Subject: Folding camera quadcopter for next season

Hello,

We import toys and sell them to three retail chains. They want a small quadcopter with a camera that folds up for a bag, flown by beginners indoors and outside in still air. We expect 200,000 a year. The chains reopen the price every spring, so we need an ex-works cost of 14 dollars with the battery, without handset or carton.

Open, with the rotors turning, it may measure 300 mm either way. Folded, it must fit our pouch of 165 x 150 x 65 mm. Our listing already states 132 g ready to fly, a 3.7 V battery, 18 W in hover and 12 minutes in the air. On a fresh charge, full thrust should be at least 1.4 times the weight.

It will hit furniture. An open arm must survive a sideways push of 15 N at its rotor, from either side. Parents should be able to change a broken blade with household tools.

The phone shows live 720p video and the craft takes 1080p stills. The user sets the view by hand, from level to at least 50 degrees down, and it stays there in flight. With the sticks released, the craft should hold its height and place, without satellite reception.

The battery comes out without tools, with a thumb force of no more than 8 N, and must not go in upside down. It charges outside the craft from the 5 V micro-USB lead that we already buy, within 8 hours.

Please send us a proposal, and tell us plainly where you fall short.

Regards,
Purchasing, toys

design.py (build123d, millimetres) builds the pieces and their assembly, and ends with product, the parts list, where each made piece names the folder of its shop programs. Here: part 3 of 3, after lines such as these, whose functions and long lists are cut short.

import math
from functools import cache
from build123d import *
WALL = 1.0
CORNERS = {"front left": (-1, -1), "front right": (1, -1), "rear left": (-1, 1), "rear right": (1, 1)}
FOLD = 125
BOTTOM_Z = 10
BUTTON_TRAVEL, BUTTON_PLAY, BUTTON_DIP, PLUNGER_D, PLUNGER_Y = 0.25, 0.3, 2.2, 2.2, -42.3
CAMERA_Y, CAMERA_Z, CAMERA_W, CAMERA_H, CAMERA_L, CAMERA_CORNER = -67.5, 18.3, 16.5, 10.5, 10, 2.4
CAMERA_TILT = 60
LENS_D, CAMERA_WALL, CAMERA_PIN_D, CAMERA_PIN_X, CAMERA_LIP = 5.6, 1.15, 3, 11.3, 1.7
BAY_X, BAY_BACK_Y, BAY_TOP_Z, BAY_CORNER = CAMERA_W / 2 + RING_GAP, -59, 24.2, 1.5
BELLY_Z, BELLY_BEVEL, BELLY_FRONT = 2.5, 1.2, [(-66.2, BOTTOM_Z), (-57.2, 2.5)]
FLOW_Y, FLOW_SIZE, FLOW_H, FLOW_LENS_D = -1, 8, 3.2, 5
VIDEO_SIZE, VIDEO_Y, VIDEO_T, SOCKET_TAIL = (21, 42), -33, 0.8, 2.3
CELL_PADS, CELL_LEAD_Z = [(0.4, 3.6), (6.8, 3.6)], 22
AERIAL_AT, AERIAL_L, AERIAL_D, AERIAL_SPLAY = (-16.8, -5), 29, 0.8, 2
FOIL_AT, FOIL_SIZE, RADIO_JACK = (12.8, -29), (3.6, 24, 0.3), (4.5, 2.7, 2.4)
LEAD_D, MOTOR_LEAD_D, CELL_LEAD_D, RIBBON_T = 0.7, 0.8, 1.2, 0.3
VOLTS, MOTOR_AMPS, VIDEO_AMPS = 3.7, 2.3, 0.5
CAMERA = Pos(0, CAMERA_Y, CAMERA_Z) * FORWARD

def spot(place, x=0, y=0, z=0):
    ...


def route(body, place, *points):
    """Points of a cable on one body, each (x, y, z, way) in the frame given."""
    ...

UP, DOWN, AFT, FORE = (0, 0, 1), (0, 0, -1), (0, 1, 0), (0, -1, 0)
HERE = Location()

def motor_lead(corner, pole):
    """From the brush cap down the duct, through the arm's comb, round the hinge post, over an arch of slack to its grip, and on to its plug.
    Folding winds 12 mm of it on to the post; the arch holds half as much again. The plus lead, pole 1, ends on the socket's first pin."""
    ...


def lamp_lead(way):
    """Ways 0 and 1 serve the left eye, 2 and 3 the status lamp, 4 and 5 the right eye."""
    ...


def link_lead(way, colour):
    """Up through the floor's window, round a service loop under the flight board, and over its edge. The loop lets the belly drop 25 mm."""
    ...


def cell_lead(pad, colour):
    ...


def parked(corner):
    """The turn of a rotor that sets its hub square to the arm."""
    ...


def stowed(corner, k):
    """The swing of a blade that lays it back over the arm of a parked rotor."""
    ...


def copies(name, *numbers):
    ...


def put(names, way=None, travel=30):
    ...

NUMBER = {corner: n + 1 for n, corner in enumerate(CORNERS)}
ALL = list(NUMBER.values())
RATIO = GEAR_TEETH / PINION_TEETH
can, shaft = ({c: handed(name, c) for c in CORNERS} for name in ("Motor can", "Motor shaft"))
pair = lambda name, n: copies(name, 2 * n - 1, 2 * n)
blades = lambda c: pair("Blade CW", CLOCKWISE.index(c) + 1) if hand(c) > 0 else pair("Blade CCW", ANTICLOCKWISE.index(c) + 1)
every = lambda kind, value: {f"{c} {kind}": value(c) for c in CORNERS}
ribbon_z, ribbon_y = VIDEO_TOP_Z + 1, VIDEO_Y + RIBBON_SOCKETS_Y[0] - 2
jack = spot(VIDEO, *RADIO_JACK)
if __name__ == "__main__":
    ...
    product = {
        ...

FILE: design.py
        "couples": [{"follows": f"{c} motor", "drive": f"{c} rotor", "ratio": -RATIO, "between": [f"Pinion-{n}", f"Gear-{n}"]} for c, n in NUMBER.items()],
        # At the rotor, hover takes 3.5 mN m at 6,600 rpm (1.5 A). A full cell, sagging to 3.7 V, gives 8,400 rpm (5.5 mN m, 2.3 A) and 60 gf each: 1.6 times the weight in all.
        # Half spent (3.7 V at rest) it gives 1.3 times, and at the 3.5 V where the craft lands itself 1.2; the pitch that spinning takes out is counted.
        "drives": [{"joint": f"{c} rotor", "by": [can[c], shaft[c]], "rated": 0.0045, "peak": 0.0055, "speed": 8400 * 6, "brake": False} for c in CORNERS],
        "tools": [{"on": "Camera front-1", "at": spot(CAMERA, z=CAMERA_L), "payload_kg": 0}],
        "balances": True,
        # VBAT, 3.7 V, 5 A in hover and 9.7 A at full throttle: cell with its protection, 12 A fuse on the charger board, power socket, power plug J1 of the flight board.
        # Motors, 2.3 A each at full throttle: low-side MOSFETs Q1 to Q4 with flywheel diodes, 3 A sockets J2 to J5 with plus on pin 1, two leads through each fold.
        # A blocked motor would draw 6 to 8 A. Shunts R18 to R21 let the processor hold each to 3 A, and stop all four after 0.3 s at that limit.
        # 3.0 V, 60 mA, from regulator U5: processor, inertial sensor, barometer, radio and its aerial; the power switch wakes the processor.
        # Lamps, 5 to 12 mA each from VBAT: MOSFETs Q5 and Q6, socket J6, two leads each.
        # Video board, VBAT at 0.5 A, switched by MOSFET Q7, and the serial line: socket J7, four leads. Its step-up converter and regulator hold 3.3 V for the Wi-Fi module and both cameras.
        # The front camera packs its own JPEG frames and sends them over a 16-way ribbon: 720p live at 24 a second (12 Mbit/s on the air), and 1080p stills.
        # USB, 5 V, 0.3 A, only while the pack is out: charger U1 of the charger board, with its lamp.
        # There is no brake, encoder or stop button: the handset, a flat cell or a crash that the inertial sensor feels opens the MOSFETs, and pulling the battery isolates them.
        "cables": [
            *[motor_lead(c, pole) for c in CORNERS for pole in (1, -1)],
            *[lamp_lead(way) for way in range(6)],
            *[link_lead(way, colour) for way, colour in enumerate(("red", "black", "yellow", "white"))],
            *[cell_lead(pad, colour) for pad, colour in zip(CELL_PADS, ("red", "black"))],
            {"d": RIBBON_T, "finish": "orange plastic", "through": route("camera", CAMERA, (0, 0, CAMERA_LIP, DOWN), (0, 0, -CAMERA_H / 2, DOWN))
             + route("frame", HERE, (0, BAY_BACK_Y - 0.8, CAMERA_Z - 2, DOWN), (0, BAY_BACK_Y - 3, BOTTOM_Z + 0.5, (0, -0.2, -1)), (0, BAY_BACK_Y + 2, BELLY_Z + 2.4, AFT), (0, ribbon_y, ribbon_z, AFT))},
            {"d": RIBBON_T, "finish": "orange plastic", "through": route("frame", HERE, (0, FLOW_Y - FLOW_SIZE / 2, BELLY_Z + WALL + FLOW_H - 0.5, FORE), (0, 2 * VIDEO_Y - ribbon_y, ribbon_z, FORE))},
            {"d": AERIAL_D, "finish": "black plastic", "through": route("frame", HERE, (*jack, (1, 0, 0)), (FOIL_AT[0], jack[1] + 4, jack[2] - 1.5, (0, 1, -0.6)), (FOIL_AT[0], FOIL_AT[1] + 10, BELLY_Z + WALL + 0.7, AFT))},
        ],
        # Leads and ribbons are laid and plugged in before the shell or cover over them closes; only their plugs are steps
        "order": [
            put("Lower shell-1"),
            *[{"group": f"motor {n}", "steps": [put([can[c], shaft[c]]), put(f"Pinion-{n}", DOWN, 10)]} for c, n in NUMBER.items()],
            *[{"group": f"spindle {n}", "steps": [put(f"Rotor shaft-{n}"), put(f"Gear-{n}", UP, 35)]} for n in ALL],
            *[{"group": f"arm {n}", "steps": [put(f"Arm-{n}"), put(pair("Bush", n)[0], DOWN, 12), put(pair("Bush", n)[1], UP, 12), put(f"@motor {n}", DOWN, 35), put(f"@spindle {n}", DOWN, 35),
                                              put(f"Hub-{n}", UP, 15), put(f"Gear cover-{n}", DOWN, 15), put(pair("Cover screw", n), DOWN, 15)]} for n in ALL],
            *[put(f"@arm {n}", UP, 25) for n in ALL],
            put(copies("Detent spring", *ALL), UP, 15),
            {"group": "camera", "steps": [put("Camera front-1"), put("Front camera-1", AFT, 15), put("Camera back-1", AFT, 15), put("Friction ring-1", (-1, 0, 0), 8), put("Friction ring-2", (1, 0, 0), 8)]},
            {"group": "video board", "steps": [put("Video board-1"), put(["Link socket-2", "Camera socket-1", "Ribbon socket-1"], UP, 10)]},
            # Both ribbons and the link lead are plugged in while the belly lies open on the bench, with the camera on its prongs.
            {"group": "belly", "steps": [put("Belly cover-1"), put(["Flow camera-1", "Video aerial-1"], UP, 15), put("@video board", UP, 15), put("Link plug-2", UP, 12), put("@camera", UP, 15)]},
            # The link lead's free plug goes up through the floor's window, and meets the flight board before the top shell closes.
            put("@belly", DOWN, 25),
            put(copies("Belly screw", *ALL), DOWN, 12),
            {"group": "flight board", "steps": [put("Flight board-1"), put(["Switch body-1", "Switch knob-1"], UP, 10), put([*copies("Motor socket", *ALL), "Lamp socket-1", "Link socket-1", "Radio aerial-1"], UP, 10),
                                                put("Power plug-1", DOWN, 10), put("Barometer collar-1", UP, 10), put("Barometer foam-1", UP, 10)]},
            put("@flight board", UP),
            put(copies("Board screw", *ALL), UP, 20),
            put("Status lamp-1", UP, 15),
            {"group": "nose", "steps": [put("Nose trim-1"), put(copies("Eye lamp", 1, 2), AFT, 12)]},
            put("@nose", UP, 20),
            put([*copies("Motor plug", *ALL), "Lamp plug-1", "Link plug-1"], UP, 15),
            put("Top shell-1", UP),
            put(copies("Shell screw", *range(1, 9)), DOWN),
            put([blade for c in CORNERS for blade in blades(c)], UP, 10),
            put(copies("Hub cap", *ALL), UP, 10),
            put(copies("Cap screw", *ALL), UP, 10),
            {"group": "charger", "steps": [put("Charger board-1"), put("Power socket-1", UP, 10)]},
            {"group": "cell", "steps": [put("Cell-1"), put("Cell cushion-1", FORE, 5)]},
            {"group": "pack", "steps": [put("Battery tray-1"), put("Cell tape-1", UP, 15), put("@cell", UP, 15), put("@charger", UP, 15), put("Battery lid-1", UP, 15)]},
            put("@pack", AFT, 90),
        ],
        "show": [
            {"move": {"power button": BUTTON_DIP}, "seconds": 0.2},
            {"move": {"power button": 0}, "light": True, "seconds": 0.2},
            {"move": every("rotor", lambda c: 900), "seconds": 1.2, "steady": True},
            {"move": {**every("rotor", lambda c: 1800), "camera tilt": CAMERA_TILT}, "seconds": 1.2, "steady": True},
            {"move": {**every("rotor", lambda c: 2160 + parked(c)), "camera tilt": 0}, "seconds": 0.8},
            {"move": {f"{c} blade {k + 1}": stowed(c, k) for c in CORNERS for k in (0, 1)}, "seconds": 0.6},
            {"move": every("fold", lambda c: FOLD), "seconds": 1.2},
            {"move": every("fold", lambda c: 0), "seconds": 1},
            {"move": {f"{c} blade {k + 1}": 0 for c in CORNERS for k in (0, 1)}, "seconds": 0.4},
        ],
        "spec": {"grams": 132, "volts": VOLTS, "watts": 18, "run_hours": 0.2},
    }
